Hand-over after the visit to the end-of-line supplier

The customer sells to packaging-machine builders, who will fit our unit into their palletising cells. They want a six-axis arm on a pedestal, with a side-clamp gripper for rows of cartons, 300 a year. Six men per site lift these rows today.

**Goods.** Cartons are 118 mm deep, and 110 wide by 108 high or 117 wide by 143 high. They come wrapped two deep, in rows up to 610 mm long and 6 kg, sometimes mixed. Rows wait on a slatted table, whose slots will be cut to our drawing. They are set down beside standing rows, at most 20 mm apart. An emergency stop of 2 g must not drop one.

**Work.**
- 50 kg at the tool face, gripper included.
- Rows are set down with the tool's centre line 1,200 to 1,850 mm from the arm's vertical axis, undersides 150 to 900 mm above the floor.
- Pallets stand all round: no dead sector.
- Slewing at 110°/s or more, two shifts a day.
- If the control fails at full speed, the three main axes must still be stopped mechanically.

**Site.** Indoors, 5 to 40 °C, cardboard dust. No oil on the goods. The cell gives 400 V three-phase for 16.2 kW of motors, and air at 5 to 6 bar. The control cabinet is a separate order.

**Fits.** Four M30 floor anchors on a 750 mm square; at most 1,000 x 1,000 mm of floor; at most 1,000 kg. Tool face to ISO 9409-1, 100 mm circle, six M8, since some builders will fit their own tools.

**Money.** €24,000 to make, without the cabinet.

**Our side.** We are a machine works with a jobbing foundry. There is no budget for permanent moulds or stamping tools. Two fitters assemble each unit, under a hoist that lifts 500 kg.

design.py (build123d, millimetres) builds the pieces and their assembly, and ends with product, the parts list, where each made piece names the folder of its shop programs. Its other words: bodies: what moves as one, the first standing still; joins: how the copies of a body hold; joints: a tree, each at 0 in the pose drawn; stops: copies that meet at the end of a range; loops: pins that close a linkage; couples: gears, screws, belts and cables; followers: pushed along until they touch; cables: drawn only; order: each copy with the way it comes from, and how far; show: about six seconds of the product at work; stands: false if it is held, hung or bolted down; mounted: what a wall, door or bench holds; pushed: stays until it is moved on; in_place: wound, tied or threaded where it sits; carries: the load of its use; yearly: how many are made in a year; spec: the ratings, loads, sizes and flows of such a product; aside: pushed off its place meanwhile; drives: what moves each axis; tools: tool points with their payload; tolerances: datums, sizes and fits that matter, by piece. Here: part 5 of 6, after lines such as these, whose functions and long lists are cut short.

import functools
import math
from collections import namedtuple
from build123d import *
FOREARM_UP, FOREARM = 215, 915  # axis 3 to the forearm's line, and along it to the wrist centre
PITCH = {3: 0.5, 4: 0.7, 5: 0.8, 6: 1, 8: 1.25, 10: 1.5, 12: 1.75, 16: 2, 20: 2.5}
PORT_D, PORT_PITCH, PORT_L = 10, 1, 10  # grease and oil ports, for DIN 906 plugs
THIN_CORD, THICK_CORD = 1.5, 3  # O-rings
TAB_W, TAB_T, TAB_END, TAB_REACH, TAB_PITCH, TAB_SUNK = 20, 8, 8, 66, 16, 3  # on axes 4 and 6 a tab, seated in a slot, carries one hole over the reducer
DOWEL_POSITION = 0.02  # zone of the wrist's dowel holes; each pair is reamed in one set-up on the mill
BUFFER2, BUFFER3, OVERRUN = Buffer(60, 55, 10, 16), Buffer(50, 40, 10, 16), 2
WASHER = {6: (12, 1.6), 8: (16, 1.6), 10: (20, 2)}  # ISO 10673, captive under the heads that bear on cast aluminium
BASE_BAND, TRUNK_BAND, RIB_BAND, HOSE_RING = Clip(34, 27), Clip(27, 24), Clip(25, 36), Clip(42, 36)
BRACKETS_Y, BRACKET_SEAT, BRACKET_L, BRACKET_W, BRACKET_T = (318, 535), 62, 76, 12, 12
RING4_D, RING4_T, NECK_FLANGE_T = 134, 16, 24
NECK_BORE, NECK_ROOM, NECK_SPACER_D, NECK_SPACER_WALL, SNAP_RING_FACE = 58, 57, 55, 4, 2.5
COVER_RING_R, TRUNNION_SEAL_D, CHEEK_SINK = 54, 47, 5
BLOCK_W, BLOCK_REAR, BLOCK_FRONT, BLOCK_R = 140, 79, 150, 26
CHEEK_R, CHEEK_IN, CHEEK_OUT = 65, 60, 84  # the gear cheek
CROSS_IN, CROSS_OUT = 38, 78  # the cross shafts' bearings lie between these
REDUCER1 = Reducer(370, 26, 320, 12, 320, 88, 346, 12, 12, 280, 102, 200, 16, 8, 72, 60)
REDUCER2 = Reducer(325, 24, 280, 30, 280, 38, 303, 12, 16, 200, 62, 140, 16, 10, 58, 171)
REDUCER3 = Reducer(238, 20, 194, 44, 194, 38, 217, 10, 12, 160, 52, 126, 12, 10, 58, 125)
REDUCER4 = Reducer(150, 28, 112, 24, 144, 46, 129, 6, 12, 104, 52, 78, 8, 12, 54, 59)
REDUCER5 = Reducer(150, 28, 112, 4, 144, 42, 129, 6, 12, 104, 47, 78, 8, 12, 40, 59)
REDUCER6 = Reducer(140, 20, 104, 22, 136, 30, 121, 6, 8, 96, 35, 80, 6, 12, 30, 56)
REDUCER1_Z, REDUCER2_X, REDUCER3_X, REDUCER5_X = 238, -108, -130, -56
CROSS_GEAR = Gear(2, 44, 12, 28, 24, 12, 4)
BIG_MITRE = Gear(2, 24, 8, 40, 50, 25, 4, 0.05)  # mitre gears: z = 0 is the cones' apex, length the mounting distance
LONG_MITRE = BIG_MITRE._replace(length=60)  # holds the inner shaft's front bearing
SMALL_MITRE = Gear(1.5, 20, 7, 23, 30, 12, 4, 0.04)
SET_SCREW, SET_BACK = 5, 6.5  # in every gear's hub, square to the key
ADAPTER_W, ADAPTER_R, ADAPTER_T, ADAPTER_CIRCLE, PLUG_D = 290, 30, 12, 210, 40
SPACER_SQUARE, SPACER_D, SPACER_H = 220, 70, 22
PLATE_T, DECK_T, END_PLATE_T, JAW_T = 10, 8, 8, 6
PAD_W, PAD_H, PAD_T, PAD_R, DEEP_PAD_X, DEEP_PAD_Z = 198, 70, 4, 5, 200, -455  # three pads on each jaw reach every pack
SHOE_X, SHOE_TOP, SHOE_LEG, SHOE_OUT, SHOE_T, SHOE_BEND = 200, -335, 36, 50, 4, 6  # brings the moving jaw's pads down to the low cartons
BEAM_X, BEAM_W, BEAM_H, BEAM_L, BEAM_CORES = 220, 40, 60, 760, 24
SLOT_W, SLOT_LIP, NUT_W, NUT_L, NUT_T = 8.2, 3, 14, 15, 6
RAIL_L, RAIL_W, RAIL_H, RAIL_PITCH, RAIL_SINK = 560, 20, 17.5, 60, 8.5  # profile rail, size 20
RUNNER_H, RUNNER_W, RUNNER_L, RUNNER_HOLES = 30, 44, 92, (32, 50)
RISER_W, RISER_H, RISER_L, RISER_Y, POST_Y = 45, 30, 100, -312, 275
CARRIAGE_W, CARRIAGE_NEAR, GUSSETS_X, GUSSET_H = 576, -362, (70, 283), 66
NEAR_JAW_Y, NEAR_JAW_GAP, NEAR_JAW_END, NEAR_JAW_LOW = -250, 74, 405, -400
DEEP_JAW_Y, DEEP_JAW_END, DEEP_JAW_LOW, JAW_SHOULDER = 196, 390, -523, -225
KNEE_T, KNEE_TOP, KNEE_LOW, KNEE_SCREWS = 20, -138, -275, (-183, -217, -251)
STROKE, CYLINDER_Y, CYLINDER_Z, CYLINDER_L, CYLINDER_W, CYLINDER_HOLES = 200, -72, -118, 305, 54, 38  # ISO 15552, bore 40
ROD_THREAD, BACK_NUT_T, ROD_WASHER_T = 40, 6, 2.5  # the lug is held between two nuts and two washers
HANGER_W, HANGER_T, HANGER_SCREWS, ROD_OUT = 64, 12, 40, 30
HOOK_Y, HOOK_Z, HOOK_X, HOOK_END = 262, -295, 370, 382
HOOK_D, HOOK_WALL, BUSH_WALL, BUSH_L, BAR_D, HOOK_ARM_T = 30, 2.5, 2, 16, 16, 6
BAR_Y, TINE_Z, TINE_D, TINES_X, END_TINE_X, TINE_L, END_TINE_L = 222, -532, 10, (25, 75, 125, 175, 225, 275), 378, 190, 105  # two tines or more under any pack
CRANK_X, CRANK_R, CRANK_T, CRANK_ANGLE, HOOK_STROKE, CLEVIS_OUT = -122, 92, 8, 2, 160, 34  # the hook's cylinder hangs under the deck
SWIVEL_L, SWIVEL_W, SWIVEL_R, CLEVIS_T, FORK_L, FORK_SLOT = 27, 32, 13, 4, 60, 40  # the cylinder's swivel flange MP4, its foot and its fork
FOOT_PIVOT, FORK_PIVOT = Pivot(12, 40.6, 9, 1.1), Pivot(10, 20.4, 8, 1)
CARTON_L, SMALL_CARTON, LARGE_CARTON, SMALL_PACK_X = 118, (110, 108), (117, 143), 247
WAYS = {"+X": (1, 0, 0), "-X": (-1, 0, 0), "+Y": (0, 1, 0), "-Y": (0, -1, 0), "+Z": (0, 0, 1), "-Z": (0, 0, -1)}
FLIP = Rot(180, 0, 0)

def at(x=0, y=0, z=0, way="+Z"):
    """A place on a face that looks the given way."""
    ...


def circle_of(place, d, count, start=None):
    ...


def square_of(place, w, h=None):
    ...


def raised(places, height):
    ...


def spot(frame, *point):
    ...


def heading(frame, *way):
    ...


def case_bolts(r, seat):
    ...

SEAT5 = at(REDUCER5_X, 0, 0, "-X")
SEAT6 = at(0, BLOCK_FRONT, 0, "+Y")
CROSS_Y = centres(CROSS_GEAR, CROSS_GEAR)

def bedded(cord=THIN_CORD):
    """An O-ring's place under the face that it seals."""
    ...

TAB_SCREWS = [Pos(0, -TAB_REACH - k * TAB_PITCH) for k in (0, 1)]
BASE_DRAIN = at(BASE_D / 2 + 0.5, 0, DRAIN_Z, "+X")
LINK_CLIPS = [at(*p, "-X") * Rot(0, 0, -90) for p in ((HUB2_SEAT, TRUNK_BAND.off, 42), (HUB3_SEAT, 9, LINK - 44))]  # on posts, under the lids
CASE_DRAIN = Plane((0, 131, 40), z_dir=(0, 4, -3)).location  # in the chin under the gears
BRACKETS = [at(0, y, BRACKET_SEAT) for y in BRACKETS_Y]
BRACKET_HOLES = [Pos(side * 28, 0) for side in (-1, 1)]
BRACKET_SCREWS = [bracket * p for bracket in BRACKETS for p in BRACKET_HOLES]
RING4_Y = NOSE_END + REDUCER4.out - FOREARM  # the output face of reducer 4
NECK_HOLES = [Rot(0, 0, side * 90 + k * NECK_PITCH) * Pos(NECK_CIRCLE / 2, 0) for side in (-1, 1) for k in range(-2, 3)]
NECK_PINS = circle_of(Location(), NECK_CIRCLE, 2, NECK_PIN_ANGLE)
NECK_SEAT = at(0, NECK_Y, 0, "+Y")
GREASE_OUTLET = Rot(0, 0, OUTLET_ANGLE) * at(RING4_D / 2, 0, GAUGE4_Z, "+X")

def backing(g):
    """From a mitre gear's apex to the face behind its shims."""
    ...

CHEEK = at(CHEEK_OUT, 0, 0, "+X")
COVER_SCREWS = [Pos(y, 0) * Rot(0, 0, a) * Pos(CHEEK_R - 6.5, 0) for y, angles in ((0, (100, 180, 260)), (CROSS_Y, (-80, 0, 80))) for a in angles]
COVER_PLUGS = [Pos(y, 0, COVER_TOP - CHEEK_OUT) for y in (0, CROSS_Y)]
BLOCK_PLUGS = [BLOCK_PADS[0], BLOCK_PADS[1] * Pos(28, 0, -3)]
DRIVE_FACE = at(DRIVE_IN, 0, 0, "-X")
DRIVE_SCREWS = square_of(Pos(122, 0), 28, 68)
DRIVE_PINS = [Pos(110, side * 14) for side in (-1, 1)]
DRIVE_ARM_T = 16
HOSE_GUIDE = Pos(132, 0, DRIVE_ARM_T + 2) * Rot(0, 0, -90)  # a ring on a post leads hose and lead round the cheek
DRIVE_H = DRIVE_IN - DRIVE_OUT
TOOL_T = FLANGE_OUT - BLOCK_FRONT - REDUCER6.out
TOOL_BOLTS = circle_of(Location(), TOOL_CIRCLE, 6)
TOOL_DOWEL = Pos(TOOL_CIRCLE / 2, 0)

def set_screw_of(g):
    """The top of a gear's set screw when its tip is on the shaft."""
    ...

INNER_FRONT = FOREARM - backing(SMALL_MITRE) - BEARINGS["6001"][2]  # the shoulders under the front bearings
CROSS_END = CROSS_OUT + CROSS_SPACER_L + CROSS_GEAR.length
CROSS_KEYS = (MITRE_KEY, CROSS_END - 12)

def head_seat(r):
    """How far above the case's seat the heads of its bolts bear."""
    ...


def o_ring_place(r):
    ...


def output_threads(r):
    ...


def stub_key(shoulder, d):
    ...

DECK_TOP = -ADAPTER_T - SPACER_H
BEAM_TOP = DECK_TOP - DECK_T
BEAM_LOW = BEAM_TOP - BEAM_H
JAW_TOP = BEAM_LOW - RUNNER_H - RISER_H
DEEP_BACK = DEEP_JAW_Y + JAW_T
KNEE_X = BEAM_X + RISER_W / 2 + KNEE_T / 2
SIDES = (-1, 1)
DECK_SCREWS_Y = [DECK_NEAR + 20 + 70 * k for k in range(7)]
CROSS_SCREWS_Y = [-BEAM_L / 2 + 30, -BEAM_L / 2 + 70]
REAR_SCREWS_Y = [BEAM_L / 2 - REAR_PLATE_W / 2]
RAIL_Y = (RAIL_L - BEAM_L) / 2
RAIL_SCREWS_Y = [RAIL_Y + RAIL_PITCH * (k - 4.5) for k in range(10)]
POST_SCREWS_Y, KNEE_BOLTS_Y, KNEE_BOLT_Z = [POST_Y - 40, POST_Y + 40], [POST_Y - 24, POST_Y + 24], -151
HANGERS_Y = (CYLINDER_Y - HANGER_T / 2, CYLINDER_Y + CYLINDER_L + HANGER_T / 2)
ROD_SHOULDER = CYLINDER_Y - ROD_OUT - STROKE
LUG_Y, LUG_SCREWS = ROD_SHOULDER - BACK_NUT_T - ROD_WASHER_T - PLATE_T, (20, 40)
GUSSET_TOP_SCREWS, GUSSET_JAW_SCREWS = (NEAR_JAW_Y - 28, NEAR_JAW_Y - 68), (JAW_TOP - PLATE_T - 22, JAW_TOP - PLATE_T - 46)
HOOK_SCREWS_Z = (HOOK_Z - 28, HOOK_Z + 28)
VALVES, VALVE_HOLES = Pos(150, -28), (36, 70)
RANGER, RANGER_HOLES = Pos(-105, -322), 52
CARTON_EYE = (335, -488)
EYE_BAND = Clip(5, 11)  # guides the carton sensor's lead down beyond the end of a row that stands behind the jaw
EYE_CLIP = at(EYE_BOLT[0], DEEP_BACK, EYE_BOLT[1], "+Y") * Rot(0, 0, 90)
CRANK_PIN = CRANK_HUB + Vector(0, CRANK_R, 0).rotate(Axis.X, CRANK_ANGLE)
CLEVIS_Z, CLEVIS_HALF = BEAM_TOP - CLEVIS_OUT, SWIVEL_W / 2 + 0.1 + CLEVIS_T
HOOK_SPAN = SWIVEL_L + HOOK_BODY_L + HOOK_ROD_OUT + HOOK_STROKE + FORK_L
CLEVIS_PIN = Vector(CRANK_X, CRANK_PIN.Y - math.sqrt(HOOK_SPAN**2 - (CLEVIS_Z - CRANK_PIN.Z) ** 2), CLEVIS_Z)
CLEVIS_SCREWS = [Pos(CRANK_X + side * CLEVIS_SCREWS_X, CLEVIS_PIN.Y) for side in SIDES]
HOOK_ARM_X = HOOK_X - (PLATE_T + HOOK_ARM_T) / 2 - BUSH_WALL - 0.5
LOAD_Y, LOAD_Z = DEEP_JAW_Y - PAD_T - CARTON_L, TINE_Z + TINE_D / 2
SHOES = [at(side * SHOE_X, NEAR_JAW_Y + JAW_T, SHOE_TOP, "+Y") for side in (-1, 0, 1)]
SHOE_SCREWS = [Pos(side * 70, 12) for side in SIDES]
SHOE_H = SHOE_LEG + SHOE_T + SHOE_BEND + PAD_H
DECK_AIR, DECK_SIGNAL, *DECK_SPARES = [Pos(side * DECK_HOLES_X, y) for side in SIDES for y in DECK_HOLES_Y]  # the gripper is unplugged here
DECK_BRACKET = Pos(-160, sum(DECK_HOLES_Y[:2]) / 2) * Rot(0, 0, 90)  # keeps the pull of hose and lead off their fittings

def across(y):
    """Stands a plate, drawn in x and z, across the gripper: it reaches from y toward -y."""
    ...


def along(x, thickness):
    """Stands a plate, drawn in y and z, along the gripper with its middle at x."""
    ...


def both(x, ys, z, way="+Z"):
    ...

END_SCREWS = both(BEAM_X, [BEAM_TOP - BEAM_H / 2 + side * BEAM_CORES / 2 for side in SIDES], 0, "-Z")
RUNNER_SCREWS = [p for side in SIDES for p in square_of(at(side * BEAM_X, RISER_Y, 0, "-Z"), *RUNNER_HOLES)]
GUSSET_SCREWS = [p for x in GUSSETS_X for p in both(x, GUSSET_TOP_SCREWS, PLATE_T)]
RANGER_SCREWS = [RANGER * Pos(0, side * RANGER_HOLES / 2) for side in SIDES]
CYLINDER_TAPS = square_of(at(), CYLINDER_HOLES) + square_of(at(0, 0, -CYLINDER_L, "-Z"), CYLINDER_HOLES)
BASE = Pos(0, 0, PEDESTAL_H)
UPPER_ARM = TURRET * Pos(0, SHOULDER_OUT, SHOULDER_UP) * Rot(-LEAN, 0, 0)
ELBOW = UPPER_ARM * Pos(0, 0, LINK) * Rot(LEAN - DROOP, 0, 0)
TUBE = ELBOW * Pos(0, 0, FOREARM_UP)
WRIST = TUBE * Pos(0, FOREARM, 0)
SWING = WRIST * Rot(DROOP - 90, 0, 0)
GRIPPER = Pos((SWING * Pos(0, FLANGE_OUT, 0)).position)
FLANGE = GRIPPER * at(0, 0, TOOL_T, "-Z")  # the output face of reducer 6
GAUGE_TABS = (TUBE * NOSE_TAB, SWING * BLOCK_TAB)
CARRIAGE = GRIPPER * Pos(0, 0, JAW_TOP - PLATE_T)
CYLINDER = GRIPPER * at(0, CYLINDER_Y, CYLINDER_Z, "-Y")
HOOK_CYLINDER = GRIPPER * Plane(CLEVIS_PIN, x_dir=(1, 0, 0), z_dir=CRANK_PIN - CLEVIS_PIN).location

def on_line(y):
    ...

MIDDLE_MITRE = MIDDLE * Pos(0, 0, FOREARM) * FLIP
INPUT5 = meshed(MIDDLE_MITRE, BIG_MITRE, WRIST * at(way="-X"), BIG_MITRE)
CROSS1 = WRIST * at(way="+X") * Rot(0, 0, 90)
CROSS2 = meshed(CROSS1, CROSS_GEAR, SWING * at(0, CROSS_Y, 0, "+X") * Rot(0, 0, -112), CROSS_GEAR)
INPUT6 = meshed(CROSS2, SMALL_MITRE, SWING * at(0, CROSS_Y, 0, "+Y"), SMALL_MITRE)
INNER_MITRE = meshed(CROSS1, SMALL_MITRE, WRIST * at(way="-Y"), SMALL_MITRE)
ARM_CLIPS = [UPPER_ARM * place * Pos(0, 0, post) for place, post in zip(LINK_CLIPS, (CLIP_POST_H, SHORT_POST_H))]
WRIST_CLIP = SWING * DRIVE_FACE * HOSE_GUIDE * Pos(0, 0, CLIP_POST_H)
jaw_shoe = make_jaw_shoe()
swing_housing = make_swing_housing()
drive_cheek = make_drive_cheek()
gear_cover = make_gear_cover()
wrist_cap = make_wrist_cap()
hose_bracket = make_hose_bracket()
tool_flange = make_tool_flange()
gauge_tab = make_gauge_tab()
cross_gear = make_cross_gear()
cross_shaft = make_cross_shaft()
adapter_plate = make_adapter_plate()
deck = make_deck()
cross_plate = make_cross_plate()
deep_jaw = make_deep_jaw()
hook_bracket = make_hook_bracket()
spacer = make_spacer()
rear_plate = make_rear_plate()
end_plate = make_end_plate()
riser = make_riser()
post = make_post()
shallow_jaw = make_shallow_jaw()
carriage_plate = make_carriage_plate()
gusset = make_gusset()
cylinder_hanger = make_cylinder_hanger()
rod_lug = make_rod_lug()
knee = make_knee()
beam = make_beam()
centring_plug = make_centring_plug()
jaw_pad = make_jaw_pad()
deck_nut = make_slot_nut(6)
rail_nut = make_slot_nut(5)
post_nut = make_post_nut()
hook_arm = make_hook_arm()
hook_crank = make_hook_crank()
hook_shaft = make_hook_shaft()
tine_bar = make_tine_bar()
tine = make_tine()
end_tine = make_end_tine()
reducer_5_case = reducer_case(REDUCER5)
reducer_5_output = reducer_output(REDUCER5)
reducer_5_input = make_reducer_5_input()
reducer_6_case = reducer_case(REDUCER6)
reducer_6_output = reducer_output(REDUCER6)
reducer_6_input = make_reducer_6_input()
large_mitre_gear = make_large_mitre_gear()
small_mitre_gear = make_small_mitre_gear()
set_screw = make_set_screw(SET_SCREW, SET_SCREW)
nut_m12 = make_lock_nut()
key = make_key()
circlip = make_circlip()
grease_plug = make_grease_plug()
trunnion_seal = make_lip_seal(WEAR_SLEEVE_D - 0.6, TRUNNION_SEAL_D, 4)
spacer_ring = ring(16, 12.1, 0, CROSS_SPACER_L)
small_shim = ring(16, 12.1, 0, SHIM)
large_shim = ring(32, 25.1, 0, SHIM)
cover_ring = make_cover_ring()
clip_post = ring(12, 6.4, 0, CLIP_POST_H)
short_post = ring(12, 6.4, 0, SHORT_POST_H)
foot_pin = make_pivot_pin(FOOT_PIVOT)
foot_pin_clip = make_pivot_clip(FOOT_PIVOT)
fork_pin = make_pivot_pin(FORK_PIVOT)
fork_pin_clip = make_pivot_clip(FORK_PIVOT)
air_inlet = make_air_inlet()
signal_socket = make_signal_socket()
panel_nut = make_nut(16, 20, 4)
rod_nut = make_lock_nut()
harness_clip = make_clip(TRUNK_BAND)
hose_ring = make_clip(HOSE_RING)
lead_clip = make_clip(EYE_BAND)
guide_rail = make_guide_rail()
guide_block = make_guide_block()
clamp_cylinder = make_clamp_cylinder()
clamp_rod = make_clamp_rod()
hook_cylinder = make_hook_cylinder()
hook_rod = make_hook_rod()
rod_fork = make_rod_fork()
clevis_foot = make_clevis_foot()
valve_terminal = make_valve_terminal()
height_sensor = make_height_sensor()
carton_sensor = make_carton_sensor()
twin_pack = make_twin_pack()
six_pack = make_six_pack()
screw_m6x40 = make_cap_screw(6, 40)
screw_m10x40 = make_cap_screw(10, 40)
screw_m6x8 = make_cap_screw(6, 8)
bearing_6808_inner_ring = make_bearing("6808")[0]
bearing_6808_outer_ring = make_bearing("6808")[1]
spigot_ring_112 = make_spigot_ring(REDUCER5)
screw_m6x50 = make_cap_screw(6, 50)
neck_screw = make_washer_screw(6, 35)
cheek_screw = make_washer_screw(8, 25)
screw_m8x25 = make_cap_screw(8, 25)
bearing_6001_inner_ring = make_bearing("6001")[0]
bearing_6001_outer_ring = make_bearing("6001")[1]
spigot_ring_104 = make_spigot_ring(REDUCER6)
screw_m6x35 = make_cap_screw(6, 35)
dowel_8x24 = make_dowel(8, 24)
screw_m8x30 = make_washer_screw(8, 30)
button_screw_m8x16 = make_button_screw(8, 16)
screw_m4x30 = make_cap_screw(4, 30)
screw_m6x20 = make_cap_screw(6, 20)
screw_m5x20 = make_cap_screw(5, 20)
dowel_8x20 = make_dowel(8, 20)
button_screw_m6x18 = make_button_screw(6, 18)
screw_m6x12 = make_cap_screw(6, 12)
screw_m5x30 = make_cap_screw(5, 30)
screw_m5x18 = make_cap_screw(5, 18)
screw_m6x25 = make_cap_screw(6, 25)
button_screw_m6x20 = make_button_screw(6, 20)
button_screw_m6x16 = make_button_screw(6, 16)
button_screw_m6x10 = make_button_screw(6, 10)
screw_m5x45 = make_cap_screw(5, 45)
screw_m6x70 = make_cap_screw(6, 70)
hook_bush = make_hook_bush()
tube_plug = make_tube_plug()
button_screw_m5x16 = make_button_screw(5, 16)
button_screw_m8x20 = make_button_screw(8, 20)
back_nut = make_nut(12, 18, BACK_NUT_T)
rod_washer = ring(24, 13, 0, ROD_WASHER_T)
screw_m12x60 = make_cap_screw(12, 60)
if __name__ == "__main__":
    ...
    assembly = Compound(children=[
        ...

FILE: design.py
        CROSS1 * Pos(0, 0, CROSS_IN) * bearing_6001_outer_ring,  # Bearing 6001 outer ring
        CROSS1 * Pos(0, 0, CROSS_OUT - 8) * bearing_6001_inner_ring,  # Bearing 6001 inner ring
        CROSS1 * Pos(0, 0, CROSS_OUT - 8) * bearing_6001_outer_ring,  # Bearing 6001 outer ring
        CROSS1 * at(CROSS_GEAR.bore / 2, 0, CROSS_KEYS[0], "+X") * key,  # Key
        CROSS1 * at(CROSS_GEAR.bore / 2, 0, CROSS_KEYS[1], "+X") * key,  # Key
        CROSS1 * Pos(0, 0, CROSS_OUT) * circlip,  # Circlip
        CROSS1 * small_mitre_gear,  # Small mitre gear
        CROSS1 * set_screw_of(SMALL_MITRE) * set_screw,  # Set screw
        WRIST * SEAT5 * reducer_5_case,  # Reducer 5 case
        SWING * SEAT5 * reducer_5_output,  # Reducer 5 output
        INPUT5 * Pos(0, 0, -REDUCER5_X) * reducer_5_input,  # Reducer 5 input
        WRIST * SEAT5 * o_ring_place(REDUCER5) * spigot_ring_112,  # Spigot ring 112
        INPUT5 * large_mitre_gear,  # Large mitre gear
        INPUT5 * set_screw_of(BIG_MITRE) * set_screw,  # Set screw
        *[WRIST * p * screw_m6x50 for p in raised(case_bolts(REDUCER5, SEAT5), head_seat(REDUCER5))],  # Screw M6x50
        SWING * swing_housing,  # Swing housing
        SWING * at(CHEEK_IN + 3, 0, 0, "+X") * trunnion_seal,  # Trunnion seal
        SWING * BLOCK_PLUGS[0] * grease_plug,  # Grease plug
        SWING * BLOCK_PLUGS[1] * grease_plug,  # Grease plug
        CROSS2 * small_mitre_gear,  # Small mitre gear
        CROSS2 * cross_shaft,  # Cross shaft
        CROSS2 * Pos(0, 0, CROSS_IN) * bearing_6001_inner_ring,  # Bearing 6001 inner ring
        CROSS2 * Pos(0, 0, CROSS_IN) * bearing_6001_outer_ring,  # Bearing 6001 outer ring
        CROSS2 * Pos(0, 0, CROSS_OUT - 8) * bearing_6001_inner_ring,  # Bearing 6001 inner ring
        CROSS2 * Pos(0, 0, CROSS_OUT - 8) * bearing_6001_outer_ring,  # Bearing 6001 outer ring
        on_line(INNER_FRONT) * bearing_6001_inner_ring,  # Bearing 6001 inner ring
        on_line(INNER_FRONT) * bearing_6001_outer_ring,  # Bearing 6001 outer ring
        *[frame * Pos(0, 0, z) * spacer_ring for frame in (CROSS1, CROSS2) for z in (backing(SMALL_MITRE), CROSS_OUT)],  # Spacer ring
        CROSS2 * at(CROSS_GEAR.bore / 2, 0, CROSS_KEYS[0], "+X") * key,  # Key
        CROSS2 * at(CROSS_GEAR.bore / 2, 0, CROSS_KEYS[1], "+X") * key,  # Key
        CROSS2 * Pos(0, 0, CROSS_OUT) * circlip,  # Circlip
        CROSS2 * set_screw_of(SMALL_MITRE) * set_screw,  # Set screw
        SWING * SEAT6 * reducer_6_case,  # Reducer 6 case

        FLANGE * Pos(0, 0, -REDUCER6.out) * reducer_6_output,  # Reducer 6 output
        INPUT6 * Pos(0, 0, BLOCK_FRONT - CROSS_Y) * reducer_6_input,  # Reducer 6 input
        SWING * SEAT6 * o_ring_place(REDUCER6) * spigot_ring_104,  # Spigot ring 104
        INPUT6 * small_mitre_gear,  # Small mitre gear
        INPUT6 * set_screw_of(SMALL_MITRE) * set_screw,  # Set screw
        *[frame * stub_key(backing(g), g.bore) * key for frame, g in ((INPUT5, BIG_MITRE), (INPUT6, SMALL_MITRE))],  # Key
        *[frame * Pos(0, 0, g.length) * large_shim for frame, g in ((MIDDLE_MITRE, LONG_MITRE), (INPUT5, BIG_MITRE))],  # Large shim
        *[frame * Pos(0, 0, SMALL_MITRE.length) * small_shim for frame in (INNER_MITRE, CROSS1, CROSS2, INPUT6)],  # Small shim
        *[SWING * p * screw_m6x35 for p in raised(case_bolts(REDUCER6, SEAT6), head_seat(REDUCER6))],  # Screw M6x35
        SWING * CHEEK * Pos(0, 0, -14) * bearing_6808_inner_ring,  # Bearing 6808 inner ring
        SWING * CHEEK * Pos(0, 0, -14) * bearing_6808_outer_ring,  # Bearing 6808 outer ring
        *[SWING * DRIVE_FACE * p * dowel_8x24 for p in raised(DRIVE_PINS, -10)],  # Dowel 8x24
        SWING * DRIVE_FACE * drive_cheek,  # Drive cheek
        *[SWING * DRIVE_FACE * p * screw_m8x30 for p in raised(DRIVE_SCREWS, DRIVE_ARM_T)],  # Screw M8x30
        *[SWING * DRIVE_FACE * p * cheek_screw for p in circle_of(at(z=DRIVE_H - CHEEK_SINK), REDUCER5.out_circle, REDUCER5.out_bolts)],  # Cheek screw
        SWING * DRIVE_FACE * Pos(0, 0, DRIVE_H) * wrist_cap,  # Wrist cap
        SWING * DRIVE_FACE * Pos(0, 0, DRIVE_H + 5) * button_screw_m8x16,  # Button screw M8x16
        CROSS1 * Pos(0, 0, CROSS_END) * FLIP * cross_gear,  # Cross gear
        CROSS1 * Pos(0, 0, CROSS_END) * FLIP * set_screw_of(CROSS_GEAR) * set_screw,  # Set screw
        CROSS2 * Pos(0, 0, CROSS_END) * FLIP * cross_gear,  # Cross gear
        CROSS2 * Pos(0, 0, CROSS_END) * FLIP * set_screw_of(CROSS_GEAR) * set_screw,  # Set screw
        SWING * CHEEK * bedded() * cover_ring,  # Cover ring
        SWING * CHEEK * gear_cover,  # Gear cover
        *[SWING * CHEEK * p * screw_m4x30 for p in raised(COVER_SCREWS, 22)],  # Screw M4x30
        *[SWING * CHEEK * p * grease_plug for p in COVER_PLUGS],  # Grease plug
        ELBOW * CASE_DRAIN * grease_plug,  # Grease plug
        BASE * BASE_DRAIN * grease_plug,  # Grease plug
        on_line(FOREARM + RING4_Y) * GREASE_OUTLET * grease_plug,  # Grease plug
        SWING * DRIVE_FACE * HOSE_GUIDE * clip_post,  # Clip post
        WRIST_CLIP * hose_ring,  # Hose ring
        WRIST_CLIP * Pos(0, 0, 1.6) * screw_m6x40,  # Screw M6x40
        FLANGE * tool_flange,  # Tool flange
        *[FLANGE * p * screw_m6x20 for p in circle_of(at(z=TOOL_T - 9), REDUCER6.out_circle, REDUCER6.out_bolts)],  # Screw M6x20
        *[WRIST * NECK_SEAT * p * neck_screw for p in raised(NECK_HOLES, NECK_FLANGE_T)],  # Neck screw
        *[WRIST * NECK_SEAT * p * dowel_8x24 for p in raised(NECK_PINS, -10)],  # Dowel 8x24
        *[TUBE * p * across(BRACKET_W / 2) * hose_bracket for p in BRACKETS],  # Hose bracket
        *[TUBE * p * screw_m5x20 for p in raised(BRACKET_SCREWS, BRACKET_T)],  # Screw M5x20
        FLANGE * TOOL_DOWEL * Pos(0, 0, TOOL_T - 10) * dowel_8x20,  # Dowel 8x20
        GRIPPER * centring_plug,  # Centring plug
        GRIPPER * Pos(0, 0, -ADAPTER_T) * adapter_plate,  # Adapter plate
        *[FLANGE * p * screw_m8x25 for p in raised(TOOL_BOLTS, TOOL_T + ADAPTER_T)],  # Screw M8x25
        GRIPPER * Pos(0, 0, BEAM_TOP) * deck,  # Deck
        *[GRIPPER * at(side * BEAM_X, BEAM_L / 2, BEAM_TOP - BEAM_H / 2, "-Y") * beam for side in SIDES],  # Beam
        *[GRIPPER * p * deck_nut for p in both(BEAM_X, CROSS_SCREWS_Y + DECK_SCREWS_Y + REAR_SCREWS_Y, BEAM_TOP - SLOT_LIP)],  # Deck nut
        *[GRIPPER * p * rail_nut for p in both(BEAM_X, RAIL_SCREWS_Y, BEAM_LOW + SLOT_LIP + NUT_T)],  # Rail nut
        *[GRIPPER * Pos(side * BEAM_X, POST_Y, BEAM_LOW + SLOT_LIP + NUT_T) * post_nut for side in SIDES],  # Post nut
        GRIPPER * Pos(0, 0, BEAM_TOP) * cross_plate,  # Cross plate
        GRIPPER * Pos(0, 0, BEAM_TOP) * rear_plate,  # Rear plate
        *[GRIPPER * p * button_screw_m6x18 for p in both(BEAM_X, CROSS_SCREWS_Y + DECK_SCREWS_Y + REAR_SCREWS_Y, DECK_TOP)],  # Button screw M6x18
        GRIPPER * across(BEAM_L / 2 + END_PLATE_T) * end_plate,  # End plate
        GRIPPER * Pos(CLEVIS_PIN) * Rot(90, 0, 0) * clevis_foot,  # Clevis foot
        *[GRIPPER * p * FLIP * screw_m6x12 for p in raised(CLEVIS_SCREWS, BEAM_TOP - CLEVIS_T)],  # Screw M6x12
        *[GRIPPER * across(BEAM_L / 2 + END_PLATE_T) * p * screw_m8x25 for p in END_SCREWS],  # Screw M8x25
        GRIPPER * DECK_BRACKET * Pos(0, 0, DECK_TOP) * across(BRACKET_W / 2) * hose_bracket,  # Hose bracket
        *[GRIPPER * DECK_BRACKET * p * screw_m5x20 for p in raised(BRACKET_HOLES, DECK_TOP + BRACKET_T)],  # Screw M5x20
        GRIPPER * DECK_AIR * Pos(0, 0, DECK_TOP) * air_inlet,  # Air inlet
        GRIPPER * DECK_SIGNAL * Pos(0, 0, DECK_TOP) * signal_socket,  # Signal socket
        *[GRIPPER * p * FLIP * panel_nut for p in raised([DECK_AIR, DECK_SIGNAL], BEAM_TOP)],  # Panel nut
        GRIPPER * VALVES * at(0, 0, BEAM_TOP, "-Z") * valve_terminal,  # Valve terminal
        *[GRIPPER * VALVES * at(0, 0, BEAM_TOP, "-Z") * p * screw_m5x30 for p in square_of(at(z=22), *VALVE_HOLES)],  # Screw M5x30
        GRIPPER * at(-BEAM_X, RAIL_Y, BEAM_LOW, "-Z") * guide_rail,  # Guide rail
        GRIPPER * at(-BEAM_X, RISER_Y, BEAM_LOW, "-Z") * guide_block,  # Guide block
        GRIPPER * at(BEAM_X, RAIL_Y, BEAM_LOW, "-Z") * guide_rail,  # Guide rail
        GRIPPER * at(BEAM_X, RISER_Y, BEAM_LOW, "-Z") * guide_block,  # Guide block
        *[GRIPPER * p * screw_m5x18 for p in both(BEAM_X, RAIL_SCREWS_Y[:1] + RAIL_SCREWS_Y[2:], BEAM_LOW - RAIL_H + RAIL_SINK, "-Z")],  # Screw M5x18
        *[GRIPPER * p * screw_m5x18 for p in both(BEAM_X, RAIL_SCREWS_Y[1:2], BEAM_LOW - RAIL_H + RAIL_SINK, "-Z")],  # Screw M5x18
        CYLINDER * clamp_cylinder,  # Clamp cylinder
        CYLINDER * clamp_rod,  # Clamp rod
        GRIPPER * across(HANGERS_Y[0] + HANGER_T / 2) * cylinder_hanger,  # Cylinder hanger
        *[CYLINDER * p * screw_m6x25 for p in raised(CYLINDER_TAPS[:4], HANGER_T)],  # Screw M6x25
        GRIPPER * across(HANGERS_Y[1] + HANGER_T / 2) * cylinder_hanger,  # Cylinder hanger
        *[CYLINDER * p * screw_m6x25 for p in raised(CYLINDER_TAPS[4:], HANGER_T)],  # Screw M6x25
        *[GRIPPER * p * button_screw_m6x18 for p in both(HANGER_SCREWS / 2, HANGERS_Y, DECK_TOP)],  # Button screw M6x18
        GRIPPER * Pos(0, LUG_Y, JAW_TOP) * rod_lug,  # Rod lug
        GRIPPER * at(0, ROD_SHOULDER, CYLINDER_Z, "-Y") * back_nut,  # Back nut
        *[GRIPPER * at(0, y, CYLINDER_Z, "-Y") * rod_washer for y in (ROD_SHOULDER - BACK_NUT_T, LUG_Y)],  # Rod washer
        GRIPPER * at(0, LUG_Y - ROD_WASHER_T, CYLINDER_Z, "-Y") * rod_nut,  # Rod nut
        *[GRIPPER * Pos(side * BEAM_X, RISER_Y, JAW_TOP) * riser for side in SIDES],  # Riser
        CARRIAGE * carriage_plate,  # Carriage plate
        *[GRIPPER * along(side * x, HANGER_T) * gusset for x in GUSSETS_X for side in SIDES],  # Gusset
        *[CARRIAGE * p * button_screw_m6x20 for p in GUSSET_SCREWS],  # Button screw M6x20
        GRIPPER * across(NEAR_JAW_Y) * Rot(0, 180, 0) * shallow_jaw,  # Shallow jaw
        GRIPPER * across(NEAR_JAW_Y + JAW_T) * shallow_jaw,  # Shallow jaw
        *[GRIPPER * across(NEAR_JAW_Y + JAW_T) * p * button_screw_m6x16 for x in GUSSETS_X for p in both(x, GUSSET_JAW_SCREWS, 0, "-Z")],  # Button screw M6x16
        *[GRIPPER * p * jaw_shoe for p in SHOES],  # Jaw shoe
        *[GRIPPER * shoe * p * button_screw_m6x10 for shoe in SHOES for p in raised(SHOE_SCREWS, SHOE_T)],  # Button screw M6x10
        *[GRIPPER * p * Pos(0, SHOE_H - PAD_H / 2, SHOE_OUT) * jaw_pad for p in SHOES],  # Jaw pad
        CARRIAGE * RANGER * Pos(0, 0, PLATE_T) * height_sensor,  # Height sensor
        *[CARRIAGE * p * screw_m5x45 for p in raised(RANGER_SCREWS, PLATE_T + 37)],  # Screw M5x45
        *[CARRIAGE * p * screw_m5x45 for p in RUNNER_SCREWS],  # Screw M5x45
        *[CARRIAGE * p * button_screw_m6x20 for p in both(HANGER_SCREWS / 2, [LUG_Y + y for y in LUG_SCREWS], 0, "-Z")],  # Button screw M6x20
        *[GRIPPER * Pos(side * BEAM_X, POST_Y, JAW_TOP) * Rot(0, 0, 90 - side * 90) * post for side in SIDES],  # Post
        *[GRIPPER * p * screw_m6x70 for p in both(BEAM_X, POST_SCREWS_Y, JAW_TOP, "-Z")],  # Screw M6x70
        GRIPPER * along(-KNEE_X, KNEE_T) * knee,  # Knee
        *[GRIPPER * at(-KNEE_X - KNEE_T / 2, y, KNEE_BOLT_Z, "-X") * screw_m10x40 for y in KNEE_BOLTS_Y],  # Screw M10x40
        GRIPPER * along(KNEE_X, KNEE_T) * knee,  # Knee
        *[GRIPPER * at(KNEE_X + KNEE_T / 2, y, KNEE_BOLT_Z, "+X") * screw_m10x40 for y in KNEE_BOLTS_Y],  # Screw M10x40
        GRIPPER * at(0, HOOK_Y, HOOK_Z, "+X") * hook_shaft,  # Hook shaft
        *[GRIPPER * at(side * HOOK_END, HOOK_Y, HOOK_Z, way) * tube_plug for side, way in zip(SIDES, ("-X", "+X"))],  # Tube plug
        GRIPPER * along(CRANK_X, CRANK_T) * hook_crank,  # Hook crank
        GRIPPER * along(-HOOK_ARM_X, HOOK_ARM_T) * hook_arm,  # Hook arm
        GRIPPER * along(HOOK_ARM_X, HOOK_ARM_T) * hook_arm,  # Hook arm
        GRIPPER * at(0, BAR_Y, TINE_Z, "+X") * tine_bar,  # Tine bar
        *[GRIPPER * at(side * x, BAR_Y + BAR_D / 2, TINE_Z, "-Y") * tine for side in SIDES for x in TINES_X],  # Tine
        *[GRIPPER * at(side * END_TINE_X, BAR_Y + BAR_D / 2, TINE_Z, "-Y") * end_tine for side in SIDES],  # End tine
        GRIPPER * along(-HOOK_X, PLATE_T) * hook_bracket,  # Hook bracket
        GRIPPER * at(-HOOK_X + PLATE_T / 2, HOOK_Y, HOOK_Z, "-X") * hook_bush,  # Hook bush
        GRIPPER * along(HOOK_X, PLATE_T) * hook_bracket,  # Hook bracket
        GRIPPER * at(HOOK_X - PLATE_T / 2, HOOK_Y, HOOK_Z, "+X") * hook_bush,  # Hook bush
        GRIPPER * across(DEEP_BACK) * deep_jaw,  # Deep jaw
        *[GRIPPER * across(DEEP_JAW_Y) * p * button_screw_m5x16 for p in both(HOOK_X, HOOK_SCREWS_Z, 0)],  # Button screw M5x16
        *[GRIPPER * at(side * DEEP_PAD_X, DEEP_JAW_Y, DEEP_PAD_Z, "-Y") * jaw_pad for side in (-1, 0, 1)],  # Jaw pad
        GRIPPER * across(DEEP_JAW_Y) * Pos(*CARTON_EYE) * carton_sensor,  # Carton sensor
        GRIPPER * across(DEEP_BACK) * Pos(*CARTON_EYE) * FLIP * panel_nut,  # Panel nut
        GRIPPER * EYE_CLIP * lead_clip,  # Lead clip
        GRIPPER * EYE_CLIP * Pos(0, 0, 1.6) * screw_m6x8,  # Screw M6x8
        *[GRIPPER * across(DEEP_JAW_Y) * p * button_screw_m8x20 for p in both(KNEE_X, KNEE_SCREWS, 0)],  # Button screw M8x20
        HOOK_CYLINDER * hook_cylinder,  # Hook cylinder
        HOOK_CYLINDER * hook_rod,  # Hook rod
        HOOK_CYLINDER * Pos(0, 0, HOOK_SPAN) * rod_fork,  # Rod fork
        GRIPPER * Pos(CLEVIS_PIN) * at(-CLEVIS_HALF, 0, 0, "+X") * foot_pin,  # Foot pin
        GRIPPER * Pos(CLEVIS_PIN) * at(-CLEVIS_HALF, 0, 0, "+X") * Pos(0, 0, FOOT_PIVOT.grip) * foot_pin_clip,  # Foot pin clip
        GRIPPER * Pos(CRANK_PIN) * at(-10, 0, 0, "+X") * fork_pin,  # Fork pin
        GRIPPER * Pos(CRANK_PIN) * at(-10, 0, 0, "+X") * Pos(0, 0, FORK_PIVOT.grip) * fork_pin_clip,  # Fork pin clip
        *[GRIPPER * p * spacer for p in square_of(at(z=DECK_TOP), SPACER_SQUARE)],  # Spacer
        *[GRIPPER * p * screw_m12x60 for p in square_of(Location(), SPACER_SQUARE)],  # Screw M12x60
        *[GRIPPER * p * nut_m12 for p in square_of(at(0, 0, BEAM_TOP, "-Z"), SPACER_SQUARE)],  # Nut M12
        UPPER_ARM * LINK_CLIPS[0] * clip_post,  # Clip post
        UPPER_ARM * LINK_CLIPS[1] * short_post,  # Short post
        *[place * harness_clip for place in ARM_CLIPS],  # Harness clip
        ARM_CLIPS[0] * Pos(0, 0, 1.6) * screw_m6x40,  # Screw M6x40
        ARM_CLIPS[1] * Pos(0, 0, 1.6) * screw_m6x25,  # Screw M6x25
        *[place * gauge_tab for place in GAUGE_TABS],  # Gauge tab
        *[place * p * button_screw_m5x16 for place in GAUGE_TABS for p in raised(TAB_SCREWS, TAB_T)],  # Button screw M5x16
        *[GRIPPER * Pos(side * SMALL_PACK_X, LOAD_Y, LOAD_Z) * twin_pack for side in SIDES],  # Twin pack
        GRIPPER * Pos(0, LOAD_Y, LOAD_Z) * six_pack,  # Six pack
    ])


# ================================================================ product
STEEL, SHEET, IRON = "mild steel S235", "steel DC01", "ductile iron"
SHAFT_STEEL, GEAR_STEEL = "alloy steel 42CrMo4", "case-hardening steel 16MnCr5"
ALU, CAST_ALU = "aluminium 6061-T6", "aluminium A356"
ORANGE, GREY, SILVER, BLACK, ANODISED = "#f7921e paint", "#8b908a paint", "#c6ccda paint", "black paint", "anodised aluminium"
MAIN_SERVO = "AC servo motor, 180 frame, 400 V 4.4 kW, 28 N m, 3000 rpm top, with shaft seal, thermal protector, 24 V brake and multi-turn encoder"
ELBOW_SERVO = "AC servo motor, 180 frame, 400 V 2.9 kW, 18.6 N m, 3000 rpm top, with shaft seal, thermal protector, 24 V brake and multi-turn encoder"
WRIST_SERVO = "AC servo motor, 130 frame, 400 V 1.5 kW, 4.8 N m, 4500 rpm top, shaft shortened to 42, with shaft seal, thermal protector, 24 V brake and multi-turn encoder"
RATED = {1: 2550, 2: 3136, 3: 1600, 4: 360, 5: 350, 6: 245}  # N m: the reducers' ratings, which their motors reach or pass
REDUCERS = {k: f"cycloidal reducer {r.d} with main bearings and seals, {r.ratio}:1, {RATED[k]} N m" for k, r in enumerate((REDUCER1, REDUCER2, REDUCER3, REDUCER4, REDUCER5, REDUCER6), 1)}
GUIDE = "profile rail and carriage 20, long, 560 long, 21.2 kN"
CLAMP_AIR = "profile air cylinder ISO 15552, bore 40, stroke 200, rod thread 40 long, with two flow controls and two position switches, 754 N at 6 bar"
HOOK_AIR = "compact air cylinder ISO 21287, bore 50, stroke 160, with air cushions for 2.8 J at both ends, swivel flange, two flow controls and two position switches, 1178 N at 6 bar"


def made(folder, material, finish):
    return {"folder": folder, "material": material, "finish": finish}


def bought(name, material, finish, grams, **more):
    return {"bought": name, "material": material, "finish": finish, "grams": grams, **more}


def thread(d, place, depth, male=False, pitch=None):
    return {"male": male, "d": d, "pitch": pitch or PITCH[d], "from": spot(place), "to": spot(place, 0, 0, -depth)}


def hub_thread(g):
    return [thread(SET_SCREW, at(0, g.hub / 2, g.length - SET_BACK, "+Y"), (g.hub - g.bore) / 2)]


def washer_screw(d, length, grams):
    name = f"socket head screw with captive hardened washer ISO 10644 M{d} x {length}, 10.9"
    return bought(name, SHAFT_STEEL, "blackened steel", grams, threads=[thread(d, Location(), length - WASHER[d][1], male=True)])


def pipe_clip(c, grams):
    return bought(f"pipe clip {c.d} with one M6 eye, band 15 wide, rubber-lined", "steel", "zinc steel", grams)


def stop_buffer(b, grams):
    name = f"stop buffer {b.d} x {b.h} with steel end plates and stud M{b.bolt} x {b.stud}, polyurethane 90 Shore A"
    return bought(name, "polyurethane rubber", "black rubber", grams, threads=[thread(b.bolt, Location(), b.stud, male=True)])


def copies(name, first, last):
    return [f"{name}-{k}" for k in range(first, last + 1)]


def put(names, frame, way, travel):
    return {"put": names, "from": heading(frame, *WAYS[way]), "travel": travel}


def moves(frame, *shifts):
    return [list((frame * Pos(shift)).position - frame.position) for shift in shifts]


def from_the_side(names, frame, circle):
    """The screws of a flange pass outside the swelling in front of it, step in, and go down into their holes."""
    return [{"put": [name], "path": moves(frame * place, (0, 0, 40), (30, 0, 0), (0, 0, 500))} for name, place in zip(names, circle)]


def joint(name, on, moves, frame, way="+Z", kind="hinge", **more):
    return {"name": name, "type": kind, "on": on, "moves": moves, "at": spot(frame), "axis": heading(frame, *WAYS[way]), **more}


def spindle(name, on, frame, way="+Z"):
    return joint(name, on, name, frame, way)


def unit(follows, k, ratio, part="input"):
    return {"follows": follows, "drive": f"axis {k}", "ratio": ratio, "between": [f"Reducer {k} {part}-1", f"Reducer {k} output-1"], "unit": True}


def gearing(follows, drive, ratio, *between):
    return {"follows": follows, "drive": drive, "ratio": ratio, "between": list(between)}


def dowelled(face, pins, d=8, zone=DOWEL_POSITION):
    """A joint face is datum A of the two dowel holes in it."""
    return {"datums": [spot(face * pins[0], 0, d / 2 + 2, 0)], "features": [{"at": spot(face * p, 0, 0, -5), "d": d, "size": "H7", "position": zone} for p in pins]}


product = {
    "name": "Six-axis 50 kg robot arm with carton gripper",
    "yearly": 300,
    "pieces": {
        "Floor plate": made("floor_plate", STEEL, GREY),
        "Column": made("column", STEEL, GREY),
        "Top plate": made("top_plate", STEEL, GREY),
        "Base": made("base", IRON, ORANGE),
        "Turret": made("turret", IRON, ORANGE),
        "Link arm": made("link_arm", IRON, ORANGE),
        "Drum cover": made("drum_cover", SHEET, "#7a7a76 paint"),
        "Side cover": made("side_cover", SHEET, "#7a7a76 paint"),
        "Seam strap": made("seam_strap", SHEET, "#7a7a76 paint"),
        "Cover strip": made("cover_strip", SHEET, "#7a7a76 paint"),
        "Cover strap": made("cover_strap", STEEL, "zinc steel"),
        "Jaw shoe": made("jaw_shoe", "aluminium 5052-H32", ANODISED),
        "Connector panel": made("connector_panel", SHEET, "zinc steel"),
        "Cell hatch": made("cell_hatch", SHEET, "zinc steel"),
        "Hatch gasket": made("hatch_gasket", "rubber NBR", "black rubber"),
        "Base stay": made("base_stay", ALU, "aluminium"),
        "Stop slider": made("stop_slider", "structural steel S355", "zinc steel"),
        "Crush tube": made("crush_tube", "structural steel S355", "zinc steel"),
        "Link lid": made("link_lid", SHEET, ORANGE),
        "Cable sleeve": made("cable_sleeve", "steel C45", "steel"),
        "Backup board": made("backup_board", "FR4", "green plastic"),
        "Elbow housing": made("elbow_housing", CAST_ALU, ORANGE),
        "Swing housing": made("swing_housing", CAST_ALU, ORANGE),
        "Drive cheek": made("drive_cheek", CAST_ALU, ORANGE),
        "Forearm": made("forearm", CAST_ALU, SILVER),
        "Wrist body": made("wrist_body", CAST_ALU, SILVER),
        "Gear cover": made("gear_cover", CAST_ALU, SILVER),
        "Wrist ring": made("wrist_ring", "steel C45", ORANGE),
        "Wrist cap": made("wrist_cap", ALU, ORANGE),
        "Hose bracket": made("hose_bracket", ALU, BLACK),
        "Neck spacer": made("neck_spacer", ALU, "aluminium"),
        "Tool flange": made("tool_flange", SHAFT_STEEL, "zinc steel"),
        "Gauge tab": made("gauge_tab", STEEL, "blackened steel"),
        "Pinion 1": made("pinion_1", GEAR_STEEL, "steel"),
        "Pinion 4": made("pinion_4", GEAR_STEEL, "steel"),
        "Pinion 5": made("pinion_5", GEAR_STEEL, "steel"),
        "Pinion 6": made("pinion_6", GEAR_STEEL, "steel"),
        "Gear 4": made("gear_4", GEAR_STEEL, "steel"),
        "Gear 5": made("gear_5", GEAR_STEEL, "steel"),
        "Gear 6": made("gear_6", GEAR_STEEL, "steel"),
        "Cross gear": made("cross_gear", GEAR_STEEL, "steel"),
        "Outer shaft": made("outer_shaft", SHAFT_STEEL, "steel"),
        "Middle shaft": made("middle_shaft", SHAFT_STEEL, "steel"),
        "Inner shaft": made("inner_shaft", SHAFT_STEEL, "steel"),
        "Steady bush": made("steady_bush", "phosphor bronze", "bronze"),
        "Cross shaft": made("cross_shaft", SHAFT_STEEL, "steel"),
        "Adapter plate": made("adapter_plate", ALU, "#9aa29f paint"),
        "Deck": made("deck", ALU, "#9aa29f paint"),
        "Cross plate": made("cross_plate", ALU, "#9aa29f paint"),
        "Deep jaw": made("deep_jaw", ALU, "#9aa29f paint"),
        "Hook bracket": made("hook_bracket", ALU, "#9aa29f paint"),
        "Spacer": made("spacer", ALU, ANODISED),
        "Rear plate": made("rear_plate", ALU, ANODISED),
        "End plate": made("end_plate", ALU, ANODISED),
        "Riser": made("riser", ALU, ANODISED),
        "Post": made("post", ALU, ANODISED),
        "Shallow jaw": made("shallow_jaw", ALU, ANODISED),
        "Carriage plate": made("carriage_plate", ALU, ANODISED),
        "Gusset": made("gusset", ALU, ANODISED),
        "Cylinder hanger": made("cylinder_hanger", ALU, ANODISED),
        "Rod lug": made("rod_lug", ALU, ANODISED),
        "Knee": made("knee", ALU, "#e070e0 paint"),
        "Beam": made("beam", "aluminium 6063-T6", BLACK),
        "Harness stay": made("harness_stay", ALU, ORANGE),
        "Centring plug": made("centring_plug", ALU, "aluminium"),
        "Jaw pad": made("jaw_pad", "rubber NBR", "black rubber"),
        "Deck nut": bought("slot nut M6 for slot 8, 14 x 15 x 6", "steel", "zinc steel", 9, threads=[thread(6, Location(), NUT_T)]),
        "Rail nut": bought("slot nut M5 for slot 8, 14 x 15 x 6", "steel", "zinc steel", 9, threads=[thread(5, Location(), NUT_T)]),
        "Post nut": made("post_nut", STEEL, "zinc steel"),
        "Hook arm": made("hook_arm", STEEL, BLACK),
        "Hook crank": made("hook_crank", STEEL, BLACK),
        "Hook shaft": made("hook_shaft", "structural steel S355", BLACK),
        "Tine bar": made("tine_bar", "structural steel S355", BLACK),
        "Tine": made("tine", SHAFT_STEEL, BLACK),
        "End tine": made("end_tine", SHAFT_STEEL, BLACK),
        "Main motor case": bought(MAIN_SERVO, "aluminium", "#383836 paint", 5600),
        "Main motor stator": bought(MAIN_SERVO, "steel", "copper", 9400),
        "Main motor brake": bought(MAIN_SERVO, "steel", "steel", 2900),
        "Main motor encoder": bought(MAIN_SERVO, "PA6", "black plastic", 300),
        "Main motor rotor": bought(MAIN_SERVO, "steel", "steel", 4800),
        "Elbow motor case": bought(ELBOW_SERVO, "aluminium", "#383836 paint", 4700),
        "Elbow motor stator": bought(ELBOW_SERVO, "steel", "copper", 6900),
        "Elbow motor brake": bought(ELBOW_SERVO, "steel", "steel", 2500),
        "Elbow motor encoder": bought(ELBOW_SERVO, "PA6", "black plastic", 300),
        "Elbow motor rotor": bought(ELBOW_SERVO, "steel", "steel", 3600),
        "Wrist motor case": bought(WRIST_SERVO, "aluminium", "#383836 paint", 1700),
        "Wrist motor stator": bought(WRIST_SERVO, "steel", "copper", 2900),
        "Wrist motor brake": bought(WRIST_SERVO, "steel", "steel", 1000),
        "Wrist motor encoder": bought(WRIST_SERVO, "PA6", "black plastic", 200),
        "Wrist motor rotor": bought(WRIST_SERVO, "steel", "steel", 1400),
        "Reducer 1 case": bought(REDUCERS[1], "steel", "steel", 22000),
        "Reducer 1 output": bought(REDUCERS[1], "steel", "steel", 42000, threads=output_threads(REDUCER1)),
        "Reducer 1 centre gear": bought(REDUCERS[1], "steel", "steel", 3600),
        "Reducer 2 case": bought(REDUCERS[2], "steel", "steel", 22000),
        "Reducer 2 output": bought(REDUCERS[2], "steel", "steel", 19500, threads=output_threads(REDUCER2)),
        "Reducer 2 input": bought(REDUCERS[2], "steel", "steel", 900),
        "Reducer 3 case": bought(REDUCERS[3], "steel", "steel", 9500),
        "Reducer 3 output": bought(REDUCERS[3], "steel", "steel", 12000, threads=output_threads(REDUCER3)),
        "Reducer 3 input": bought(REDUCERS[3], "steel", "steel", 1600),
        "Reducer 4 case": bought(REDUCERS[4], "steel", "steel", 2500),
        "Reducer 4 output": bought(REDUCERS[4], "steel", "steel", 3100, threads=output_threads(REDUCER4)),
        "Reducer 4 input": bought(REDUCERS[4], "steel", "steel", 550),
        "Reducer 5 case": bought(REDUCERS[5], "steel", "steel", 2300),
        "Reducer 5 output": bought(REDUCERS[5], "steel", "steel", 2500, threads=output_threads(REDUCER5)),
        "Reducer 5 input": bought(REDUCERS[5], "steel", "steel", 450),
        "Reducer 6 case": bought(REDUCERS[6], "steel", "steel", 2000),
        "Reducer 6 output": bought(REDUCERS[6], "steel", "steel", 2500, threads=output_threads(REDUCER6)),

        "Reducer 6 input": bought(REDUCERS[6], "steel", "steel", 280),
        "Large mitre gear": bought("mitre gear m2 x 24, case-hardened, bore 25 keyed", "steel", "steel", 190, threads=hub_thread(BIG_MITRE)),
        "Long mitre gear": bought("mitre gear m2 x 24, case-hardened, long hub, bore 25 keyed and counterbored 28 G7", "steel", "steel", 230, threads=hub_thread(LONG_MITRE)),
        "Small mitre gear": bought("mitre gear m1.5 x 20, case-hardened, bore 12 keyed", "steel", "steel", 45, threads=hub_thread(SMALL_MITRE)),
        "Set screw": {"bought": "ISO4026 M5x5"},
        "Nut M12": {"bought": "ISO10511 M12"},
        "Clinch nut": {"bought": "CLINCH M4"},
        "Key": bought("parallel key DIN 6885 A 4 x 4 x 16", "steel C45", "steel", 1.9),
        "Short key": bought("parallel key DIN 6885 A 4 x 4 x 12", "steel C45", "steel", 1.4),
        "Circlip": bought("internal circlip DIN 472 28 x 1.2", "spring steel", "blackened steel", 2, flexible=True),
        "Sleeve seal": bought("shaft seal 60 x 80 x 8 A", "rubber NBR", "black rubber", 25),
        "Wrist seal": bought("shaft seal 28 x 40 x 7 A", "rubber NBR", "black rubber", 7),
        "Grease plug": bought("taper screw plug DIN906 M10x1, steel, hexagon socket 5", STEEL, "blackened steel", 3.9, threads=[{**thread(PORT_D, Location(), 8, True, PORT_PITCH), "taper": "1:16"}]),
        "Trunnion seal": bought("sealing ring G 40 x 47 x 4 with one lip", "rubber NBR", "black rubber", 3),
        "Wear sleeve": bought("shaft wear sleeve 40 x 13, hard-coated and plunge-ground", "stainless steel 304", "chrome", 4),
        "Outer seal": bought("shaft seal 42 x 50 x 7 A", "rubber NBR", "black rubber", 6),
        "Middle seal": bought("shaft seal 28 x 35 x 4 A", "rubber NBR", "black rubber", 2),
        "Inner seal": bought("sealing ring G 14 x 21 x 3 with one lip", "rubber NBR", "black rubber", 1),
        "Spacer ring": bought("ground spacer ring 12 x 16 x 8", "steel C45", "steel", 5.4),
        "Short spacer ring": bought("spacer ring 12 x 14 x 4.5, hardened and plunge-ground", "bearing steel", "steel", 1.4),
        "Small shim": bought("shim rings 12 x 16, pack of 0.5 picked in steps of 0.02", "spring steel", "steel", 0.3),
        "Large shim": bought("shim rings 25 x 32, pack of 0.5 picked in steps of 0.02", "spring steel", "steel", 1.2),
        "Neck shim": bought("shim rings 48 x 55, pack of 0.5 picked in steps of 0.02", "spring steel", "steel", 2),
        "Cover ring": bought("O-ring 162 x 1.5, laid in an oval groove", "rubber NBR", "black rubber", 1.1),
        "Earth lug": bought("crimp ring terminal M6, 4-6 mm2", "copper, tinned", "tin", 2),
        "Clip post": bought("spacer sleeve 12 x 6.4 x 30", "steel", "zinc steel", 19),
        "Short post": bought("spacer sleeve 12 x 6.4 x 12", "steel", "zinc steel", 8),
        "Foot pin": bought("headed pin 12 h9 x 44 with a groove for DIN 6799 9", "steel", "zinc steel", 41),
        "Foot pin clip": {"bought": "DIN6799 9"},
        "Fork pin": bought("headed pin 10 h9 x 23 with a groove for DIN 6799 8", "steel", "zinc steel", 16),
        "Fork pin clip": {"bought": "DIN6799 8"},
        "Main motor ring": {"bought": "ORING 114.3x1.5"},
        "Wrist motor ring": {"bought": "ORING 110x1.5"},
        "Forearm ring": {"bought": "ORING 146x1.5"},
        "Neck ring": {"bought": f"ORING {NECK_BORE}x{THIN_CORD}"},
        "Sleeve ring": {"bought": "ORING 60x1.5"},
        "Output ring 1": {"bought": "ORING 78x3"},
        "Output ring 4": {"bought": "ORING 50x3"},
        "Grommet": bought("rubber grommet for a 68 mm hole, 68 x 60, 2 mm panel", "rubber EPDM", "black rubber", 11),
        "Sleeve bush": bought("protective end bush for 60 x 4 tube, bore 46 with a rounded lip", "PA6", "black plastic", 12),
        "Panel gasket": bought("self-adhesive sealing strip 13 x 6, closed-cell EPDM foam", "EPDM foam", "black rubber", 9),
        "Shoulder buffer": stop_buffer(BUFFER2, 330),
        "Elbow buffer": stop_buffer(BUFFER3, 190),
        "Motor socket": bought("heavy-duty connector 24B, bulkhead, coded, three modules of 4 poles 830 V 40 A and three signal modules of 12 poles", "aluminium", "grey paint", 320),
        "Air inlet": bought("bulkhead push-in fitting 8, M16 x 1.5", "brass", "nickel", 30, threads=[thread(16, Location(), 14, male=True, pitch=1.5)]),
        "Signal socket": bought("panel connector M12 A, 5 poles, 60 V 4 A", "brass", "nickel", 20, threads=[thread(16, Location(), 14, male=True, pitch=1.5)]),
        "Panel nut": bought("panel nut M16 x 1.5", "brass", "nickel", 5, threads=[thread(16, Location(), -4, male=False, pitch=1.5)]),
        "Rod nut": {"bought": "ISO10511 M12x1.25"},
        "Standoff": {"bought": "STANDOFF M3x8"},
        "Base clip": pipe_clip(BASE_BAND, 25),
        "Harness clip": pipe_clip(TRUNK_BAND, 21),
        "Rib clip": pipe_clip(RIB_BAND, 21),
        "Hose ring": pipe_clip(HOSE_RING, 30),
        "Lead clip": pipe_clip(EYE_BAND, 7),
        "Guide rail": bought(GUIDE, "bearing steel", "blackened steel", 1280),
        "Guide block": bought(GUIDE, "bearing steel", "blackened steel", 390, threads=[thread(5, p, 6.5) for p in square_of(at(z=RUNNER_H), *RUNNER_HOLES)]),
        "Clamp cylinder": bought(CLAMP_AIR, "aluminium", ANODISED, 965, threads=[thread(6, p, 16) for p in CYLINDER_TAPS]),
        "Clamp rod": bought(CLAMP_AIR, "steel C45", "chrome", 525, threads=[thread(12, at(z=ROD_OUT + STROKE), -ROD_THREAD, male=True, pitch=1.25)]),
        "Hook cylinder": bought(HOOK_AIR, "aluminium", "aluminium", 1200),
        "Hook rod": bought(HOOK_AIR, "stainless steel 304", "chrome", 375, threads=[thread(10, at(z=HOOK_SPAN - FORK_L), 20)]),
        "Rod fork": bought("fork end DIN 71752 G10 x 40 with male thread M10", "steel", "zinc steel", 115, threads=[thread(10, at(z=-FORK_L), 16, male=True)]),
        "Clevis foot": bought("clevis foot for the swivel flange of a cylinder of bore 50", "steel", "zinc steel", 120),
        "Valve terminal": bought("valve terminal, two solenoid valves 5/2 G1/8 with pressure regulator, pilot check valves and silencers, IO-Link, six sensor inputs, 24 V DC 3 W", "aluminium", "aluminium", 480),
        "Height sensor": bought("laser distance sensor 24 V 2 W", "zinc", "#383836 paint", 220),
        "Carton sensor": bought("diffuse photoelectric sensor with side window and background suppression, 5 to 600 mm, 24 V 0.5 W", "PBT-GF30", "black plastic", 70, threads=[thread(16, Location(), 34, male=True, pitch=1.5)]),
        "Twin pack": bought("two filled cartons, wrapped", "card", "white plastic", 1000, prop=True),
        "Six pack": bought("six filled cartons, wrapped", "card", "white plastic", 4000, prop=True),
        "Dowel 12x40": {"bought": "ISO2338 12x40"},
        "Diamond pin": bought("diamond locating pin, hardened and ground, shank 12 p6 x 23, head 11.9 x 17 with lands of 2.5", "steel", "steel", 30),
        "Spigot ring 320": {"bought": "ORING 315.2x3"},
        "Screw M12x45": {"bought": "ISO4762 M12x45"},
        "Screw M16x45": {"bought": "ISO4762 M16x45"},
        "Screw M5x12": {"bought": "ISO4762 M5x12"},
        "Screw M6x40": {"bought": "ISO4762 M6x40"},
        "Button screw M5x12": {"bought": "ISO7380 M5x12"},
        "Button screw M5x8": {"bought": "ISO7380 M5x8"},
        "Screw M20x40": {"bought": "ISO4762 M20x40"},
        "Earth screw": {"bought": "ISO4762 M6x10"},
        "Screw M4x8": {"bought": "ISO4762 M4x8"},
        "Nut M6": {"bought": "ISO4032 M6"},
        "Screw M3x6": {"bought": "ISO4762 M3x6"},
        "Screw M6x10": {"bought": "ISO4762 M6x10"},
        "Screw M12x35": {"bought": "ISO4762 M12x35"},
        "Spigot ring 280": {"bought": "ORING 275.2x3"},
        "Screw M16x55": {"bought": "ISO4762 M16x55"},
        "Spigot ring 194": {"bought": "ORING 189.2x3"},
        "Screw M10x40": {"bought": "ISO4762 M10x40"},
        "Screw M12x40": {"bought": "ISO4762 M12x40"},
        "Screw M6x16": {"bought": "ISO4762 M6x16"},
        "Screw M6x8": {"bought": "ISO4762 M6x8"},
        "Bearing 6808 inner ring": bought("sealed ball bearing 6808-2RS C3", "bearing steel", "steel", 13),
        "Bearing 6808 outer ring": bought("sealed ball bearing 6808-2RS C3", "bearing steel", "steel", 20),
        "Spigot ring 112": {"bought": "ORING 109.6x1.5"},
        "Screw M6x50": {"bought": "ISO4762 M6x50"},
        "Screw M8x20": {"bought": "ISO4762 M8x20"},
        "Bearing 6905 inner ring": bought("sealed ball bearing 6905-2RS", "bearing steel", "steel", 16),
        "Bearing 6905 outer ring": bought("sealed ball bearing 6905-2RS", "bearing steel", "steel", 26),
        "Bearing 6205 inner ring": bought("sealed ball bearing 6205-2RS N", "bearing steel", "steel", 50),
        "Bearing 6205 outer ring": bought("sealed ball bearing 6205-2RS N", "bearing steel", "steel", 84),
        "Snap ring": bought("snap ring DIN 5417 SP 52", "spring steel", "blackened steel", 6, flexible=True),
        "Bearing 6801 inner ring": bought("sealed ball bearing 6801-2RS C3", "bearing steel", "steel", 2.4),
        "Bearing 6801 outer ring": bought("sealed ball bearing 6801-2RS C3", "bearing steel", "steel", 3.6),
        "Screw M10x35": washer_screw(10, 35, 38),
        "Neck screw": washer_screw(6, 35, 12),
        "Cheek screw": washer_screw(8, 25, 18),
        "Screw M8x25": {"bought": "ISO4762 M8x25"},
        "Bearing 6001 inner ring": {"bought": "BEARING 6001"},
        "Bearing 6001 outer ring": {"bought": "BEARING 6001"},
        "Screw M6x55": {"bought": "ISO4762 M6x55"},
        "Spigot ring 104": {"bought": "ORING 101.6x1.5"},
        "Screw M6x35": {"bought": "ISO4762 M6x35"},
        "Dowel 8x24": {"bought": "ISO2338 8x24"},
        "Screw M8x30": washer_screw(8, 30, 20),
        "Button screw M8x16": {"bought": "ISO7380 M8x16"},
        "Screw M4x30": {"bought": "ISO4762 M4x30"},
        "Screw M6x20": {"bought": "ISO4762 M6x20"},
        "Screw M5x20": {"bought": "ISO4762 M5x20"},
        "Dowel 8x20": {"bought": "ISO2338 8x20"},
        "Button screw M6x18": {"bought": "ISO7380 M6x18"},
        "Screw M6x12": {"bought": "ISO4762 M6x12"},
        "Screw M5x30": {"bought": "ISO4762 M5x30"},
        "Screw M5x18": {"bought": "ISO4762 M5x18"},
        "Screw M6x25": {"bought": "ISO4762 M6x25"},
        "Button screw M6x20": {"bought": "ISO7380 M6x20"},
        "Button screw M6x16": {"bought": "ISO7380 M6x16"},
        "Button screw M6x10": {"bought": "ISO7380 M6x10"},
        "Screw M5x45": {"bought": "ISO4762 M5x45"},
        "Screw M6x70": {"bought": "ISO4762 M6x70"},
        "Hook bush": bought("flanged composite bush 30 x 34 x 16", "PTFE on steel", "bronze", 30),
        "Tube plug": bought("ribbed end plug for 30 x 2.5 tube", "LDPE", "black plastic", 3),
        "Button screw M5x16": {"bought": "ISO7380 M5x16"},
        "Button screw M8x20": {"bought": "ISO7380 M8x20"},
        "Back nut": {"bought": "ISO4035 M12x1.25"},
        "Rod washer": {"bought": "ISO7089 M12"},
        "Screw M12x60": {"bought": "ISO4762 M12x60"},
    },
    "bodies": {
        "base": ["Floor plate-1"],
        "stop slider": ["Stop slider-1"],
        "turret": ["Turret-1", "Sleeve seal-1", "Reducer 1 case-1", "Spigot ring 320-1", *copies("Screw M12x45", 1, 28), *copies("Grease plug", 1, 4), "Harness clip-1", "Rib clip-1",
            *copies("Screw M6x10", 1, 2), *copies("Earth lug", 4, 5), "Earth screw-3", *copies("Main motor ring", 1, 2), *copies("Main motor case", 1, 2), *copies("Main motor stator", 1, 2),
            *copies("Main motor brake", 1, 2), *copies("Main motor encoder", 1, 2), *copies("Screw M12x35", 1, 8), "Reducer 2 case-1", "Spigot ring 280-1", *copies("Shoulder buffer", 1, 2)],
        "centre gear": ["Reducer 1 centre gear-1"],
        "rotor 1": ["Main motor rotor-1", "Pinion 1-1", "Set screw-1"],
        "link arm": ["Reducer 2 output-1", "Link arm-1", *copies("Screw M16x55", 1, 10), *copies("Earth lug", 6, 7), "Earth screw-4", "Reducer 3 output-1",
            *copies("Screw M12x40", 1, 10), *copies("Link lid", 1, 2), *copies("Button screw M5x12", 9, 16), *copies("Grommet", 1, 2),
            *copies("Harness clip", 3, 4), "Clip post-2", "Short post-1", "Screw M6x40-2", "Screw M6x25-9"],
        "rotor 2": ["Reducer 2 input-1", "Main motor rotor-2"],
